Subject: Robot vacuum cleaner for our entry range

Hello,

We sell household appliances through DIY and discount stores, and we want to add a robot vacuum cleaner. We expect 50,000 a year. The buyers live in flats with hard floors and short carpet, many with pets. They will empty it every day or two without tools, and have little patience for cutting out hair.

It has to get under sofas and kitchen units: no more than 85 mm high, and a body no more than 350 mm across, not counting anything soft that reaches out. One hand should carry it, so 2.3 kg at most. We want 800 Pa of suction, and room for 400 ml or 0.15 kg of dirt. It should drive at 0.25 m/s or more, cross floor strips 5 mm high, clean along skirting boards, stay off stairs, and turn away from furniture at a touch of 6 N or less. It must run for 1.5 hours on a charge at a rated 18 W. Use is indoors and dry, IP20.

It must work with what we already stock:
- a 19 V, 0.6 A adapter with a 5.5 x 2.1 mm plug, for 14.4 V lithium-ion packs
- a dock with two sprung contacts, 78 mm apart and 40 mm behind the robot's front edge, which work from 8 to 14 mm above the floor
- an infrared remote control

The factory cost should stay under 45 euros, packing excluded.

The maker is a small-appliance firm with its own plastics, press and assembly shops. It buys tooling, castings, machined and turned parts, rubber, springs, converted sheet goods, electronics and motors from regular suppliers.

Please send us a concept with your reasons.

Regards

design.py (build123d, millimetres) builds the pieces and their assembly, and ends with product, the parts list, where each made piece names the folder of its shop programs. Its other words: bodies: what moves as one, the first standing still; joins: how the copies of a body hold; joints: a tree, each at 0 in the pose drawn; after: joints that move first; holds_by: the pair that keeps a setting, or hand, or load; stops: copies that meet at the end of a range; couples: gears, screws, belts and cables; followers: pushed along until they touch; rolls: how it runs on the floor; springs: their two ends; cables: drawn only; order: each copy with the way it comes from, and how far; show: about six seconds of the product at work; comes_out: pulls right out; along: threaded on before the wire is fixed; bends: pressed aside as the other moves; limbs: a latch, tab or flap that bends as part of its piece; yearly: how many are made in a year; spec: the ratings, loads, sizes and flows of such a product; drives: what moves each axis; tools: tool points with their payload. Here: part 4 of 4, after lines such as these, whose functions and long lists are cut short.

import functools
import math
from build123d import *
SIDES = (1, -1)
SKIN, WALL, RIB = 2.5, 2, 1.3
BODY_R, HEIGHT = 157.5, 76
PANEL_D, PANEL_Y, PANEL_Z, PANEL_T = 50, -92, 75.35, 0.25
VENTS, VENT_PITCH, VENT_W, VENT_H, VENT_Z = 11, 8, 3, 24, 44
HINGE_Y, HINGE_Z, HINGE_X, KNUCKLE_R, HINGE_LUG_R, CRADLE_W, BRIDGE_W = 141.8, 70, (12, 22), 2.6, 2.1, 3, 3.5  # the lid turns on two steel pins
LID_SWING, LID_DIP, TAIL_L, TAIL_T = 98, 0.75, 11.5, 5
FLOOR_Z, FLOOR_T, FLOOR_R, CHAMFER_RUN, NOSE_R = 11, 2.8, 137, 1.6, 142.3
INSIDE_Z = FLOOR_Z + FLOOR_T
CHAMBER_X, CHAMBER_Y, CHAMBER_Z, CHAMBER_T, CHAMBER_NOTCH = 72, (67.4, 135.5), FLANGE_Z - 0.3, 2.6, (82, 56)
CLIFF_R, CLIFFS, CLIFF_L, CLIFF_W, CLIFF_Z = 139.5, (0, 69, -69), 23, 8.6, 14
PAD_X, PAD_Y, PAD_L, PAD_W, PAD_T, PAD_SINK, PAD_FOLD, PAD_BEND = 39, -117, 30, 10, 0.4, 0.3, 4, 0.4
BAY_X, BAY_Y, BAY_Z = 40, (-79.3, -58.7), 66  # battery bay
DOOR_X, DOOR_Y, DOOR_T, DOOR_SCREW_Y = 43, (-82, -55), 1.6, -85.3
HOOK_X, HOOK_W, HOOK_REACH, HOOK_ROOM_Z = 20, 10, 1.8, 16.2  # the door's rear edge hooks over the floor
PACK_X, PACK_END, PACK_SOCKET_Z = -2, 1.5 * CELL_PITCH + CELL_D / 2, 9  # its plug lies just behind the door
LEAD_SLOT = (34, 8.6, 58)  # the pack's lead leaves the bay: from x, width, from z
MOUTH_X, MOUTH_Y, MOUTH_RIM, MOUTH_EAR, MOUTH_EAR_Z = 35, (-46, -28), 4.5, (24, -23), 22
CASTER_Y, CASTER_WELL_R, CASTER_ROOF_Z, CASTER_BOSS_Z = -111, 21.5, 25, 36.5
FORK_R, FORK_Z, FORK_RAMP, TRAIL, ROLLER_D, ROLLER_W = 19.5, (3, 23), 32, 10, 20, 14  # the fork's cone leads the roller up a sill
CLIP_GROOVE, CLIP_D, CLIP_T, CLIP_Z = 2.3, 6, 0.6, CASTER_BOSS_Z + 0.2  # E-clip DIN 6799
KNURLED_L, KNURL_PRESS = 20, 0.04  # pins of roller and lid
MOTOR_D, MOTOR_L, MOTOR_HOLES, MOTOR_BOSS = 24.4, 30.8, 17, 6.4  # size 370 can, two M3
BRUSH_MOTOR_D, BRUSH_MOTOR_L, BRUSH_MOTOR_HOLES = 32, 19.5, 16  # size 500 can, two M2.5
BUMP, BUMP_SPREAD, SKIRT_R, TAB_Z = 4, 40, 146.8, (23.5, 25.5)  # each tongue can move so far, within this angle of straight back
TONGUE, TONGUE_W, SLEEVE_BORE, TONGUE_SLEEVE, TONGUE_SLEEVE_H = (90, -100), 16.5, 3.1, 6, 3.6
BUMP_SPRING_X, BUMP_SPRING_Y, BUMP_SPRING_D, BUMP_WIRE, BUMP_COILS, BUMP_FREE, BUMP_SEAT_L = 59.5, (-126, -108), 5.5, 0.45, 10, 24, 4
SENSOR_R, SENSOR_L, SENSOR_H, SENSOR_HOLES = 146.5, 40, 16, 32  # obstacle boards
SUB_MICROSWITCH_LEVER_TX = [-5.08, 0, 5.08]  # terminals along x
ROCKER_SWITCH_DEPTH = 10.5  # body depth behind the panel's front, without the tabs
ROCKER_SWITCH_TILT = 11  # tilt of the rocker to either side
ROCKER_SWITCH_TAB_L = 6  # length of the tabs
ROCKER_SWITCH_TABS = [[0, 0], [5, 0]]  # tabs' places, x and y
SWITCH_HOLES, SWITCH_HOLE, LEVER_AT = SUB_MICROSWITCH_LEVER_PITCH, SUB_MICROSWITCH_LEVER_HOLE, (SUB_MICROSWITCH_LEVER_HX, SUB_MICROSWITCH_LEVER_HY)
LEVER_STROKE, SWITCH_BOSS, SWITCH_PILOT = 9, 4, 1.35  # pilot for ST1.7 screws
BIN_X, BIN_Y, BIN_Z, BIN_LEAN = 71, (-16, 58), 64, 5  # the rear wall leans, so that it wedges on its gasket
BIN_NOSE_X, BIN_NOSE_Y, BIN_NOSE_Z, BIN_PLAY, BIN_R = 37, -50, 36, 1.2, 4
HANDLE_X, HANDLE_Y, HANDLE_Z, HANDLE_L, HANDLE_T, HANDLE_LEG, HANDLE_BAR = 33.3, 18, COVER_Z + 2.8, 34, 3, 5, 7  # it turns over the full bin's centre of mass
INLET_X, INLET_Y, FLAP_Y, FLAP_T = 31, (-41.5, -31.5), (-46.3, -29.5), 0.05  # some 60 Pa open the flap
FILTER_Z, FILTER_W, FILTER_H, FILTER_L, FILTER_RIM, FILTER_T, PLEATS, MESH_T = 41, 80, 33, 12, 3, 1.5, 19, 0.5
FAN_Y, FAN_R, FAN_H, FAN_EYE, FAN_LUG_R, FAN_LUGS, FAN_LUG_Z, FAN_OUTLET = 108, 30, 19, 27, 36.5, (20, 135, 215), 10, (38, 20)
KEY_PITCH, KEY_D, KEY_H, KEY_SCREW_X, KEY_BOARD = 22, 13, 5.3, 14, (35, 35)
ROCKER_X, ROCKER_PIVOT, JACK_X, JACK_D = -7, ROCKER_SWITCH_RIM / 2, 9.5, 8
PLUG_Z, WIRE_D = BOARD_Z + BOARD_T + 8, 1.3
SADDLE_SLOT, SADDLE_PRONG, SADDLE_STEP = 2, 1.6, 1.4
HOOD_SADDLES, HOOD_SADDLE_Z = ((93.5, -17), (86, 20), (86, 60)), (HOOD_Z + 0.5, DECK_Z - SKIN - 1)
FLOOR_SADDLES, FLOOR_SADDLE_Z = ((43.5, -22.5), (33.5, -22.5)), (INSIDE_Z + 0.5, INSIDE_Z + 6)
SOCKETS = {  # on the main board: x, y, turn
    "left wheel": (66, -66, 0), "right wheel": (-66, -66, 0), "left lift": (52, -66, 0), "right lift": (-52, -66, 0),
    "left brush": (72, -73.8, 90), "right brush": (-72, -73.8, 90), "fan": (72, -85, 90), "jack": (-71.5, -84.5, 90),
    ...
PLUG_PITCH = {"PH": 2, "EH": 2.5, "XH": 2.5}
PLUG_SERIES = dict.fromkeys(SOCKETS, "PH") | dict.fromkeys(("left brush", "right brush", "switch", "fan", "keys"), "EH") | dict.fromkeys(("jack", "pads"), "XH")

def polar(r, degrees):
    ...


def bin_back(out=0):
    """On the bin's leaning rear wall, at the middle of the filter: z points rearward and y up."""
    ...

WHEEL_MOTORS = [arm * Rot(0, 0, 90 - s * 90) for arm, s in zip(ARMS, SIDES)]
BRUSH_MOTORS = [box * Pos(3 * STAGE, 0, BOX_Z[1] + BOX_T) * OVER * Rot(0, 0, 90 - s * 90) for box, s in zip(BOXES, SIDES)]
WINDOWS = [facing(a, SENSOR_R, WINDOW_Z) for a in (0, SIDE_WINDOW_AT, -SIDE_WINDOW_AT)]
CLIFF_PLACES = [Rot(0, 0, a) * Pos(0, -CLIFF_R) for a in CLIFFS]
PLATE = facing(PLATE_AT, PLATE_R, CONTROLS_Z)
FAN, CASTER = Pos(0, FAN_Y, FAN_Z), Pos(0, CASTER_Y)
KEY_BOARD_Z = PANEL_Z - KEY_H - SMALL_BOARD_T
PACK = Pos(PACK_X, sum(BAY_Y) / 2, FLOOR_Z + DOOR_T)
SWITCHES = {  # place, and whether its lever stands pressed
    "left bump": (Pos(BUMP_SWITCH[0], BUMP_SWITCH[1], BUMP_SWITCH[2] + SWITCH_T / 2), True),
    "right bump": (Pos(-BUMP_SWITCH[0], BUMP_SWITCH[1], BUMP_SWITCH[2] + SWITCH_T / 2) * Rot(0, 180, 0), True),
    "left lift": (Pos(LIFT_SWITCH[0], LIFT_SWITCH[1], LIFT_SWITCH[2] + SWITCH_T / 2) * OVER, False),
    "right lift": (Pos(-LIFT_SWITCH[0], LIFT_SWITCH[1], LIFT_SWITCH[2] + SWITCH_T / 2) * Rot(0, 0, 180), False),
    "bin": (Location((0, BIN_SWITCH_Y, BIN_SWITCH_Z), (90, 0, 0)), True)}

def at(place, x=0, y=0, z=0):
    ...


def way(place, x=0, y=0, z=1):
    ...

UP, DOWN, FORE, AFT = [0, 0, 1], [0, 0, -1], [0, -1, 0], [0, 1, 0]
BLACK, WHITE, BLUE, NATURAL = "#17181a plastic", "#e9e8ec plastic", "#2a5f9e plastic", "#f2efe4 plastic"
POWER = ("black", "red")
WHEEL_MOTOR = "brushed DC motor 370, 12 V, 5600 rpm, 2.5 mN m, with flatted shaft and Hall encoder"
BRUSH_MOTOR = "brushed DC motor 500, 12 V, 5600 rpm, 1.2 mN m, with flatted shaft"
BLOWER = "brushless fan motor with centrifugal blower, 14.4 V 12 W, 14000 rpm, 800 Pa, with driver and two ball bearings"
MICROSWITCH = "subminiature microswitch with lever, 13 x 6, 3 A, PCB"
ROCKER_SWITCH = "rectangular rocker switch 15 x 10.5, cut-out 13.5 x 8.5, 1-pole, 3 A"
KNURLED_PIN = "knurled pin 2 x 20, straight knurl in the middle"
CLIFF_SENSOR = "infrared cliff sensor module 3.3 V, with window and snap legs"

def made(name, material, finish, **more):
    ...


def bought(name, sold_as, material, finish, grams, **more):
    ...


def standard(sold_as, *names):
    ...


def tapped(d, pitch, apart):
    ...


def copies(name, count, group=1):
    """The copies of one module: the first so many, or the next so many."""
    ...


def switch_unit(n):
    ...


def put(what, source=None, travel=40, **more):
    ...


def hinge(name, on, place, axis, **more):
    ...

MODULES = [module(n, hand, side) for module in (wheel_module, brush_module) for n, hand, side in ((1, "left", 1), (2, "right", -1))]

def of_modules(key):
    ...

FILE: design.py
def lead(socket, d, colour, points, arrives, body="frame", pole=0):
    """A lead that rises from its socket on the main board and runs through points to its far end. Where a saddle holds it, the point has its way too."""
    (x, y, turn), pitch = SOCKETS[socket], PLUG_PITCH[PLUG_SERIES[socket]]
    points = [tuple(point) for point in points]
    path = [Vector(x, y, PLUG_Z) + Vector(polar(pole * pitch / 2, turn)), *[Vector(point[:3]) for point in points]]
    turns = [Vector(*point[3:]) if point[3:] else (b - a).normalized() + (c - b).normalized() for point, a, b, c in zip(points, path, path[1:], path[2:])]
    bodies = ["frame"] * (len(path) - 1) + [body]
    return {"d": d, "finish": f"{colour} plastic",
            "through": [[on, [round(v, 2) for v in p], [round(v, 3) for v in w.normalized()]] for on, p, w in zip(bodies, path, [Vector(UP), *turns, Vector(arrives)])]}


def pair(socket, colours, points, ends, arrives, body="frame", pole=0):
    """Two wires side by side, each to its own terminal."""
    return [lead(socket, WIRE_D, colour, [*[Vector(p) + Vector(s, s, s) * WIRE_D * 0.4 for p in points], end], arrives, body, pole + s) for s, colour, end in zip(SIDES, colours, ends)]


def stacked(points, level):
    """The way of a wire that lies so many places up in its saddles."""
    return [(x, y, z + level * SADDLE_STEP, *held) for x, y, z, *held in points]


def over_hood(side, count=len(HOOD_SADDLES)):
    return [(side * x, y, HOOD_SADDLE_Z[0] + WIRE_D * 0.7, AFT) for x, y in HOOD_SADDLES[:count]]


def battery_lead(k, colour):
    """Folded twice beside the end cell, it lets the pack come right out of the bay with its plug in."""
    x, y, fold, outside, sill = PACK_X + PACK_END + 2.4 + k * (WIRE_D + 0.05), sum(BAY_Y) / 2, 8, SOCKETS["battery"][0], LEAD_SLOT[2] + 1.5
    over = [(outside, y - 2 + 2 * k, sill, UP), ((x + outside) / 2, y - 1 + 1.5 * k, sill + (outside - x) / 2, [-1, 0, 0]), (x, y - 1.5, sill, DOWN)]
    folds = [(x, y - fold, 45, DOWN), (x, y - fold, 33, DOWN), (x, y - fold / 2, 29, AFT), (x, y, 33, UP), (x, y, 46, UP), (x, y + fold / 2, 50, AFT), (x, y + fold, 46, DOWN), (x, y + fold, 36, DOWN)]
    return lead("battery", WIRE_D, colour, [*over, *folds, at(PACK, PACK_END + 2.2, 2 * k, PACK_SOCKET_Z)], DOWN, pole=2 * k)


def switch_ends(name, y=-5, z=0):
    return [at(SWITCHES[name][0], x, y, z) for x in SUB_MICROSWITCH_LEVER_TX[:2]]


def side_leads(n, hand, s):
    def mirrored(*points):
        return [(s * x, y, z) for x, y, z in points]

    tabs = [at(BRUSH_MOTORS[n - 1], k * BRUSH_MOTOR_D / 3, 0, -BRUSH_MOTOR_L - 1.6) for k in (-s, s)]
    plug = [at(WHEEL_MOTORS[n - 1], x, 12, -MOTOR_L - 5) for x in (-5, -3, 2)]  # pole for pole, the same on both sides
    power, signal = (mirrored((72, -54, 60), (80, -31, 60)), mirrored((68, -54, 63), (79, -25, 63)))[::s]
    lift = [*mirrored((58, -57, 58), (77, -43, 60)), *over_hood(s, 1), (s * 94.3, 2, 58, AFT), (s * 99.2, 7, 57, [s, 0, 0])]
    return [
        *pair(f"{hand} wheel", POWER, power, plug[:2], DOWN, f"{hand} arm", 4),
        lead(f"{hand} wheel", 2.4, "blue", [*signal, plug[2]], DOWN, f"{hand} arm", -2),
        *[lead(f"{hand} lift", WIRE_D, colour, [*stacked(lift, 4 + k), end], FORE, pole=2 * k - 1) for k, (colour, end) in enumerate(zip(("yellow", "white"), switch_ends(f"{hand} lift")))],
        lead(f"{hand} brush", WIRE_D, "black", [*mirrored((69.5, -61, 59.5)), tabs[0]], DOWN, pole=1),
        lead(f"{hand} brush", WIRE_D, "red", [*mirrored((67, -67, 60), (54, -44, 60.5)), tabs[1]], DOWN, pole=-1),
        lead(f"{hand} cliff", 2.2, "orange", [*mirrored((76, -96, 58), (100, -86, 48), (118, -72, 33)), at(CLIFF_PLACES[n], -s * 5, 0, CLIFF_Z + 13.5)], way(CLIFF_PLACES[n], s, 0, 0)),
        lead(f"{hand} sensor", 2.4, "green", [*mirrored((65, -101, 61), (100, -74, 63)), (s * 133.3, -39, 60.5, [s, 1, 0]), at(WINDOWS[n], 0, SENSOR_H / 2 - 2, -3.5)], DOWN, "bumper"),
        *pair(f"{hand} bump", ("white", "black"), mirrored((35, -132, 55.7), (34, -138, 49), (31, -135, 35)), switch_ends(f"{hand} bump", -4, s * 0.6), DOWN)]


FAN_WAY = [(80, -74, 58), (91, -47, 59.4), *over_hood(1), (81.5, 77, 57.5), (CHAMBER_X, CHAMBER_NOTCH[0], CHAMBER_NOTCH[1] + 0.8, [-1, 0, 0]), (45, 101, 59.5)]
CONTROLS_WAY = [(-90, -46, 59.4), *over_hood(-1), (-85, 73, 51)]
BIN_WAY = [(48, -109, 59), (53, -80, 64), (47, -45, 62), (49, -24, 48), (51, -23, 26), *[(x, y, FLOOR_SADDLE_Z[0] + 1, [-1, 0, 0]) for x, y in FLOOR_SADDLES], (24, -17.6, 15.5), (12, -21.5, 16.5), (3, -21.5, 18)]

product = {
    "name": "Robot vacuum cleaner",
    "yearly": 50000,
    "pieces": {
        **made("Chassis", "ABS", BLACK), **made("Upper shell", "ABS", WHITE), **made("Lid", "ABS", WHITE), **made("Bumper", "ABS", WHITE),
        **made("Bumper skirt", "ABS", BLACK), **made("Front ring", "ABS", BLUE, set=True), **made("Rear ring", "ABS", BLUE, set=True),
        **made("Front window", "PC", "#120a0b plastic"), **made("Side window", "PC", "#120a0b plastic"), **made("Sensor baffle", "ABS", BLACK),
        **made("Button panel", "PC", "#55574d plastic"), **made("Light guide", "PC", "clear"),
        **made("Tongue sleeve", "acetal (POM)", NATURAL), **made("Bumper spring", "spring steel", "zinc steel"),
        **made("Left gear case", "ABS", BLACK), **made("Right gear case", "ABS", BLACK), **made("Gear cover", "ABS", BLACK),
        **made("Left wheel hood", "ABS", BLACK), **made("Right wheel hood", "ABS", BLACK), **made("Wheel spring", "spring steel", "zinc steel"),
        **made("Motor pinion", "acetal (POM)", NATURAL), **made("First gear", "acetal (POM)", NATURAL), **made("Second gear", "acetal (POM)", NATURAL),
        **made("Axle gear", "acetal (POM)", NATURAL), **made("Brush gear", "acetal (POM)", NATURAL),
        **made("Wheel", "ABS", BLACK), **made("Tyre", "TPE", "black rubber"),
        **made("Brush box", "ABS", BLACK), **made("Brush cover", "ABS", BLACK), **made("Felt washer", "felt", "grey felt"),
        **made("Brush hub", "PA6", BLACK), **made("Brush arms", "TPU", "black rubber"),
        **made("Caster fork", "acetal (POM)", BLACK), **made("Caster roller", "PA6", "#33353a plastic"), **made("Caster stem", "cold-heading steel C10C", "zinc steel"),
        **made("Suction mouth", "ABS", BLACK), **made("Scraper", "TPE", "black rubber"),
        **made("Bin", "ABS", "clear"), **made("Bin cover", "ABS", "clear"), **made("Bin handle", "ABS", "grey plastic"), **made("Flap", "PET", "clear", flexible=True),
        **made("Filter frame", "ABS", "grey plastic"), **made("Prefilter mesh", "fabric", "white fabric"), **made("Fan duct", "ABS", "grey plastic"),
        **made("Mouth gasket", "foam", "black foam"), **made("Filter gasket", "foam", "black foam"), **made("Fan gasket", "foam", "black foam"),
        **made("Exhaust foam", "foam", "grey foam"), **made("Battery cushion", "foam", "black foam"),
        **made("Battery door", "ABS", BLACK), **made("Switch plate", "ABS", BLACK), **made("Charging pad", "brass C260", "nickel", set=True),
        **made("Main board", "FR4", "green"), **made("Button board", "FR4", "green"), **made("Obstacle board", "FR4", "green"),
        **bought("Wheel motor", WHEEL_MOTOR, "steel", "zinc steel", 48, threads=tapped(3, 0.5, MOTOR_HOLES)),
        **bought("Wheel encoder", WHEEL_MOTOR, "FR4", "green plastic", 2.5), **bought("Wheel rotor", WHEEL_MOTOR, "steel", "steel", 3),
        **bought("Brush motor", BRUSH_MOTOR, "steel", "zinc steel", 42, threads=tapped(2.5, 0.45, BRUSH_MOTOR_HOLES)),
        **bought("Brush rotor", BRUSH_MOTOR, "steel", "steel", 0.65),
        **bought("Fan case", BLOWER, "PBT", BLACK, 70), **bought("Impeller", BLOWER, "PBT", "grey plastic", 20),
        **bought("Battery", "lithium-ion battery pack 14.4 V 2000 mAh, 4 x 18500, with protection board, thermistor and socket", "PVC", "blue plastic", 155),
        **bought("HEPA filter", "pleated HEPA filter pack 77 x 30 x 11", "paper", "white paper", 4),
        **bought("Tuft", "nylon bristle tuft, 0.2 filaments, 61 long", "PA6", "#6f6c62 plastic", 0.5, flexible=True),
        **bought("Cliff sensor", CLIFF_SENSOR, "ABS", BLACK, 2.5), **bought("Cliff lens", CLIFF_SENSOR, "PC", "#c9c8d2 plastic", 0.4),
        **bought("Microswitch", MICROSWITCH, "pbt", BLACK, 0.45), **bought("Switch lever", MICROSWITCH, "stainless steel 301", "stainless steel", 0.1),
        **bought("Switch terminals", MICROSWITCH, "brass", "silver-plated", 0.066),
        **bought("Main switch", ROCKER_SWITCH, "pa66", BLACK, 1.4), **bought("Rocker", ROCKER_SWITCH, "pa66", BLACK, 0.5),
        **bought("Grommet", "rubber grommet for a 6 mm hole, 6 x 4, 1.5 mm panel", "rubber", "black rubber", 0.23),
        **bought("Axle bush", "sintered bronze bush 8 x 12 x 8", "sintered bronze", "bronze", 3.3),
        **bought("Spindle bush", "sintered bronze bush 6 x 9 x 4", "sintered bronze", "bronze", 0.9),
        **bought("Jack nut", "panel nut M8 x 1", "brass", "nickel", 0.6, threads=[{"male": False, "d": JACK_D, "pitch": 1, "from": [0, 0, 0], "to": [0, 0, 2]}]),
        **bought("Gear cover screw", "countersunk thread-forming screw 2.2 x 8", "steel", "zinc steel", 0.2,
                 threads=[{"male": True, "d": 2.2, "pitch": -1, "from": [0, 0, -1.1], "to": [0, 0, -8]}]),
        **bought("Fan screw", "thread-forming screw 2.2 x 8 with captive washer 8", "steel", "zinc steel", 0.6,
                 threads=[{"male": True, "d": 2.2, "pitch": -1, "from": [0, 0, 0], "to": [0, 0, -8]}]),
        **bought("Caster axle", KNURLED_PIN, "stainless steel 304", "stainless steel", 0.5), **bought("Hinge pin", KNURLED_PIN, "stainless steel 304", "stainless steel", 0.5),
        **standard("JACK 5.5x2.1", "Charging jack"), **standard("MAGNET 6x2", "Magnet"), **standard("DIN6799 2.3", "Caster clip"),
        **standard("ISO2338 2x12", "Gear pin"), **standard("ISO2338 2x14", "Long gear pin"),
        **standard("ISO7045 M3x4", "Wheel motor screw"), **standard("ISO7045 M2.5x4", "Brush motor screw"),  # each with a locking patch
        **standard("TAPPING 2.9x9.5", "Shell screw", "Tongue screw", "Wheel screw", "Hood screw", "Brush box screw", "Mouth screw", "Main board screw"),
        **standard("TAPPING 2.2x6.5", "Skirt screw", "Obstacle board screw", "Brush cover screw", "Brush screw", "Duct screw", "Door screw"),
        **standard("TAPPING 1.7x9.5", "Switch screw"), **standard("TAPPING 2.2x6", "Button board screw")},
    "bodies": {
        "frame": ["Chassis-1"],
        **{name: members for module in MODULES for name, members in module["bodies"].items()},
        "caster": ["Caster fork-1", "Caster stem-1", "Caster clip-1"], "roller": ["Caster roller-1", "Caster axle-1"], "fan": ["Impeller-1"],
        "bumper": ["Bumper-1", "Front ring-1", "Bumper skirt-1", "Front window-1", *copies("Side window", 2), *copies("Obstacle board", 3),
                   *copies("Sensor baffle", 3), *copies("Skirt screw", 6), *copies("Obstacle board screw", 6)],
        "lid": ["Lid-1", "Magnet-2", *copies("Hinge pin", 2)], "rocker": ["Rocker-1"],
        "bin": ["Bin-1", "Bin cover-1", "Flap-1", "Filter frame-1", "HEPA filter-1", "Prefilter mesh-1"], "handle": ["Bin handle-1"],
        **{f"{name} lever": [f"Switch lever-{k + 1}"] for k, name in enumerate(SWITCHES)}},
    "joins": [
        *of_modules("joins"),
        ["Front ring-1", "Bumper-1", "stake"], ["Rear ring-1", "Upper shell-1", "stake"],
        *[[lens, "Bumper-1", "glue"] for lens in ("Front window-1", *copies("Side window", 2))],
        ["Button panel-1", "Upper shell-1", "glue"], ["Light guide-1", "Upper shell-1", "glue"], ["Magnet-1", "Upper shell-1", "glue"], ["Magnet-2", "Lid-1", "glue"],
        ["Caster stem-1", "Caster fork-1", "press"], ["Caster axle-1", "Caster roller-1", "press"], ["Caster axle-1", "Caster fork-1", "snap"],
        *[[pin, "Lid-1", "press"] for pin in copies("Hinge pin", 2)], ["Mouth gasket-1", "Suction mouth-1", "glue"],
        ["Bin cover-1", "Bin-1", "snap"], ["Bin handle-1", "Bin cover-1", "snap"], ["Filter frame-1", "Bin-1", "snap"], ["Flap-1", "Bin-1", "glue"],
        ["HEPA filter-1", "Filter frame-1", "glue"], ["Prefilter mesh-1", "Filter frame-1", "glue"],
        *[[foam, "Fan duct-1", "glue"] for foam in ("Filter gasket-1", "Fan gasket-1")], ["Exhaust foam-1", "Upper shell-1", "glue"], ["Battery cushion-1", "Battery-1", "glue"],
        *[[sensor, "Chassis-1", "snap"] for sensor in copies("Cliff sensor", 3)],
        *[[strip, "Chassis-1", "stake"] for strip in copies("Charging pad", 2)],
        ["Microswitch-5", "Chassis-1", "glue"],  # hot melt; the bin presses it onto the floor of its pocket
        ["Main switch-1", "Switch plate-1", "snap"]],
    "joints": [
        *of_modules("joints"),
        hinge("caster", "frame", at(CASTER, 0, 0, CASTER_ROOF_Z + 4), UP), hinge("roller", "caster", at(CASTER, 0, TRAIL, ROLLER_D / 2), [1, 0, 0]),
        hinge("fan", "frame", at(FAN, 0, 0, FAN_H), UP),
        {"name": "bumper", "type": "slide", "on": "frame", "moves": "bumper", "at": [0, TONGUE[1], sum(TAB_Z) / 2], "axis": AFT, "range": [0, BUMP]},
        hinge("lid", "frame", [0, HINGE_Y, HINGE_Z], [-1, 0, 0], range=[0, LID_SWING], holds_by="hand"),  # two magnets keep it shut
        {"name": "bin", "type": "slide", "on": "frame", "moves": "bin", "at": [0, sum(BIN_Y) / 2, FILTER_Z], "axis": UP, "range": [0, 65], "comes_out": True, "holds_by": "hand",
         "after": {"lid": LID_SWING}},
        hinge("handle", "bin", [0, HANDLE_Y, HANDLE_Z], [-1, 0, 0], range=[0, 180], after={"lid": LID_SWING}),
        hinge("rocker", "frame", at(PLATE, ROCKER_X, 0, ROCKER_PIVOT), way(PLATE, 0, -1, 0), range=[0, 2 * ROCKER_SWITCH_TILT], holds_by=["Rocker-1", "Main switch-1"]),
        *[hinge(f"{name} lever", "frame", at(place, *LEVER_AT), way(place, 0, 0, 1 if pressed else -1), range=[0, LEVER_STROKE]) for name, (place, pressed) in SWITCHES.items()]],
    "stops": [
        *of_modules("stops"), *[{"joint": "bumper", "at": end, "between": ["Bumper skirt-1", "Tongue sleeve-1"]} for end in (0, BUMP)],
        {"joint": "lid", "at": 0, "between": ["Lid-1", "Upper shell-1"]}, {"joint": "lid", "at": LID_SWING, "between": ["Lid-1", "Upper shell-1"]},
        {"joint": "bin", "at": 0, "between": ["Bin-1", "Chassis-1"]}, *[{"joint": "handle", "at": end, "between": ["Bin handle-1", "Bin cover-1"]} for end in (0, 180)]],
    "couples": of_modules("couples"),
    "bends": of_modules("bends"),
    "followers": [{"joint": f"{name} lever", "between": [f"Switch lever-{k + 1}", cam], "toward": 1 if pressed else -1} for k, ((name, (_, pressed)), cam)
                  in enumerate(zip(SWITCHES.items(), ("Bumper skirt-1", "Bumper skirt-1", "Left gear case-1", "Right gear case-1", "Bin-1")))],
    "limbs": [{"name": "flap", "of": "Flap-1", "box": [[-BIN_NOSE_X, INLET_Y[0] - 0.5, -1], [BIN_NOSE_X, FLAP_Y[1] + 1, 1]], "at": [0, INLET_Y[0] - 0.5, BIN_NOSE_Z + WALL + FLAP_T / 2],
               "axis": [1, 0, 0], "range": [0, 40]}],
    "springs": [*of_modules("springs"), *[{"copy": f"Bumper spring-{k + 1}", "from": ["frame", [s * BUMP_SPRING_X, BUMP_SPRING_Y[1], sum(TAB_Z) / 2]],
                                           "to": ["bumper", [s * BUMP_SPRING_X, BUMP_SPRING_Y[0], sum(TAB_Z) / 2]]} for k, s in enumerate(SIDES)]],
    "drives": [*of_modules("drives"), {"joint": "fan", "by": ["Fan case-1", "Impeller-1"], "rated": 0.006, "peak": 0.01, "speed": 84000, "brake": False}],
    "tools": [{"on": "Bin-1", "at": [0, sum(BIN_Y) / 2, INSIDE_Z + WALL], "payload_kg": 0.15}],
    "rolls": {"along": FORE, "wheels": [["left wheel", "Tyre-1"], ["right wheel", "Tyre-2"], ["roller", "Caster roller-1"]]},
    # Rails: VBAT 14.4 V (16.8 full), 2 A, from the pack through fuse F1 and the main switch, which cuts every drive; suppressor D5 clamps it when the wheels are pushed.
    #   VIN 19 V, 0.55 A, from jack or pads through D1 or D2 to charger U5, which holds 0.5 A and 16.8 V by itself and wakes a flat pack.
    #   5 V, 0.3 A, from buck U2, which VIN or VBAT feeds through D3 or D4; 3.3 V, 0.15 A, from regulator U3.
    # Wheel motors, limited to 0.44 A: H-bridges U6, U7; two wires each, and 4 cores for the Hall encoder on 3.3 V. They have no brake: the bridge shorts them.
    # Brush motors, cut off at 0.2 A: switches Q3, Q4 with shunts; a red and a black wire each. Fan, 0.85 A: its own driver; two wires, and 2 cores for PWM and speed.
    # Cliff sensors (4 cores), obstacle boards (5), button board (6), bump, lift and bin switches (2): inputs of controller U1, a lead each.
    "cables": [
        *side_leads(1, "left", 1), *side_leads(2, "right", -1),
        *[battery_lead(k, colour) for k, colour in ((-1, "red"), (0, "white"), (1, "black"))],  # the white wire is the thermistor's
        *[lead("fan", WIRE_D, colour, [*stacked(FAN_WAY, k), at(FAN, 19.7, 4 * k - 2, FAN_H + 3)], [-1, 0, 0], pole=-1 - 2 * k) for k, colour in enumerate(POWER)],
        lead("fan", 1.8, "blue", [*stacked(FAN_WAY, 2.2), at(FAN, 19.5, 0, FAN_H + 4.8)], [-1, 0, 0], pole=2),
        *[lead("switch", WIRE_D, "red", [*stacked([(-55, -68, 60), *CONTROLS_WAY, (-88, 80, 38)], k), at(PLATE, ROCKER_X + x, y, -ROCKER_SWITCH_DEPTH - ROCKER_SWITCH_TAB_L)], way(PLATE), pole=4 * k - 2)
          for k, (x, y) in enumerate(ROCKER_SWITCH_TABS)],
        *[lead("jack", WIRE_D, colour, [*stacked([(-79, -75, 56), *CONTROLS_WAY, (-89, 80, 41), (-99, 82, 34)], 2 + k), at(PLATE, JACK_X + 2 - 4 * k, 0, -13)], way(PLATE), pole=1 - 2 * k)
          for k, colour in enumerate(POWER)],
        lead("front cliff", 2.2, "orange", [(-24, -131.5, 57.7), (-30, -137, 49, DOWN), (-21, -139, 32), at(CLIFF_PLACES[0], -5, 0, CLIFF_Z + 13.5)], [1, 0, 0]),
        lead("front sensor", 2.2, "green", [(0, -134.5, 60.5), at(WINDOWS[0], 0, SENSOR_H / 2 - 2, -3.5)], DOWN, "bumper"),
        # The keys' lead lies in a loop over the main board, so that it is plugged in while the shell is held 100 mm higher.
        lead("keys", 2.4, "white", [(19, -117, 58.6, AFT), (20, -101, 58), (8, -89, 57.5), (-15, -89, 57.5), (-27, -103, 58), (-23, -119, 61), (-9, -123, 64),
                                    at(Pos(0, PANEL_Y, KEY_BOARD_Z), 0, 1 - KEY_BOARD[1] / 2, -2.4)], AFT),
        *[lead("bin", WIRE_D, colour, [*stacked(BIN_WAY, k), end], UP, pole=2 * k - 1) for k, (colour, end) in enumerate(zip(("yellow", "white"), switch_ends("bin")))],
        lead("pads", WIRE_D, "red", [(-53, -123.5, 54.5), (-56, -127, 47), (-53, -121, 33), (-PAD_X - PAD_L / 2 + 2.5, PAD_Y, INSIDE_Z + PAD_T)], DOWN, pole=-1),
        lead("pads", WIRE_D, "black", [(-50, -125, 55), (-51, -130.5, 47), (-42, -126, 35), (0, -122, 33), (43, -118, 33), (PAD_X + PAD_L / 2 - 2.5, PAD_Y, INSIDE_Z + PAD_T)], DOWN, pole=1)],
    "order": [
        put("Chassis-1"), put(copies("Charging pad", 2), DOWN, 10),
        *[put([f"Cliff sensor-{k}", f"Cliff lens-{k}"], UP, 20) for k in (1, 2, 3)],
        {"group": "mouth", "steps": [put("Suction mouth-1"), put("Mouth gasket-1", UP, 10)]},
        put("Scraper-1", UP, 70), put("@mouth", UP, 70), put(copies("Mouth screw", 2), UP, 50), put(switch_unit(5), UP, 45),
        {"group": "roller", "steps": [put("Caster roller-1"), put("Caster axle-1", [1, 0, 0], 25)]},
        {"group": "caster", "steps": [put("Caster fork-1"), put("Caster stem-1", UP, 15), put("@roller", DOWN, 25)]},
        put("@caster", DOWN, 35), put("Caster clip-1", path=[[-CLIP_D, 0, 0], [0, 0, 40]]),
        *of_modules("order"), *[put(switch_unit(k), UP, 15) for k in (3, 4)], put(copies("Switch screw", 2, 2), UP, 15),
        {"group": "duct", "steps": [put("Fan duct-1"), put("Filter gasket-1", FORE, 10), put("Fan gasket-1", UP, 30)]},
        put("@duct", UP, 55), put(copies("Duct screw", 4), UP, 50),
        {"group": "fan", "steps": [put(["Fan case-1", "Impeller-1"]), put(copies("Grommet", 3), UP, 20)]},
        put("@fan", UP), put(copies("Fan screw", 3), UP, 30),
        {"group": "controls", "steps": [put("Switch plate-1"), put(["Main switch-1", "Rocker-1"], way(PLATE), 25), put("Charging jack-1", way(PLATE), 20),
                                        put("Jack nut-1", way(PLATE, 0, 0, -1), 20)]},
        put("@controls", UP, 55),
        {"group": "bumper", "steps": [
            put("Bumper-1"), put("Front ring-1", UP, 15),
            *[put(lens, way(place, 0, 0, -1), 20) for lens, place in zip(("Front window-1", *copies("Side window", 2)), WINDOWS)],
            *[put(what, way(place, 0, 0, -1), 20) for k, place in enumerate(WINDOWS) for what in (f"Sensor baffle-{k + 1}", f"Obstacle board-{k + 1}", copies("Obstacle board screw", 2, k + 1))],
            put("Bumper skirt-1", DOWN, 15), put(copies("Skirt screw", 6), DOWN, 15), put(copies("Bumper spring", 2), AFT, 12)]},
        put("@bumper", UP, 70), *[put(f"Tongue sleeve-{k + 1}", path=[[0, 0, 12], [-s * 5, 0, 0], [0, 0, 45]]) for k, s in enumerate(SIDES)], put(copies("Tongue screw", 2), UP, 55),
        *[put(switch_unit(k), UP, 55) for k in (1, 2)], put(copies("Switch screw", 2), UP, 55),
        put("Main board-1", UP), put(copies("Main board screw", 4), UP),
        {"group": "shell", "steps": [put("Upper shell-1"), put("Rear ring-1", UP, 15), put("Magnet-1", UP, 10), put("Light guide-1", DOWN, 65), put("Button board-1", DOWN, 65),
                                     put(copies("Button board screw", 2), DOWN, 65), put("Button panel-1", UP, 10), put("Exhaust foam-1", FORE, 20)]},
        put("@shell", UP, 70), put(copies("Shell screw", 6), DOWN, 60),
        {"group": "pack", "steps": [put("Battery-1"), put("Battery cushion-1", UP, 10)]},
        put("@pack", DOWN, 65), put("Battery door-1", turn={"at": [0, DOOR_Y[1], FLOOR_Z + 1], "axis": [1, 0, 0], "angle": 6}, path=[[0, -HOOK_REACH - 0.2, 0], [0, 0, -15]]),
        put("Door screw-1", DOWN, 15),
        {"group": "filter", "steps": [put("Filter frame-1"), put("HEPA filter-1", way(bin_back()), 15), put("Prefilter mesh-1", way(bin_back(), 0, 0, -1), 10)]},
        {"group": "bin", "steps": [put("Bin-1"), put("Flap-1", UP), put("@filter", way(bin_back()), 20), put("Bin cover-1", UP, 30),
                                   put("Bin handle-1", UP, 10)]},
        put("@bin", UP, 65),
        {"group": "lid", "steps": [put("Lid-1"), put("Magnet-2", DOWN, 10)]}, put("@lid", UP, 20),
        *[put(f"Hinge pin-{k + 1}", path=[[s * (KNURLED_L + 4.5), 0, 0], [0, 0, 15]]) for k, s in enumerate(SIDES)]],
    "show": [{"move": {"roll": 400, "left brush": -1800, "right brush": 1800, "fan": 7200}, "seconds": 2.2, "steady": True},
             {"move": {"bumper": BUMP}, "seconds": 0.25},
             {"move": {"bumper": 0, "roll": 280, "left brush": -2520, "right brush": 2520, "fan": 10800}, "seconds": 0.9, "steady": True},
             {"move": {"lid": LID_SWING}, "seconds": 0.9}, {"move": {"handle": 90}, "seconds": 0.3}, {"move": {"bin": 65}, "seconds": 0.6}, {"move": {"bin": 0}, "seconds": 0.5},
             {"move": {"handle": 0}, "seconds": 0.3}, {"move": {"lid": 0}, "seconds": 0.7}],
    "spec": {"size": [None, None, HEIGHT], "grams": 2000, "volts": 14.4, "watts": 18, "ip": 20, "run_hours": 1.5,
             "flows": [{"of": "air", "bar": 0.008, "in": [0, sum(MOUTH_Y) / 2, FLOOR_Z + 1], "out": [0, BODY_R - SKIN / 2, VENT_Z], "open": {"flap": 40}}]}}
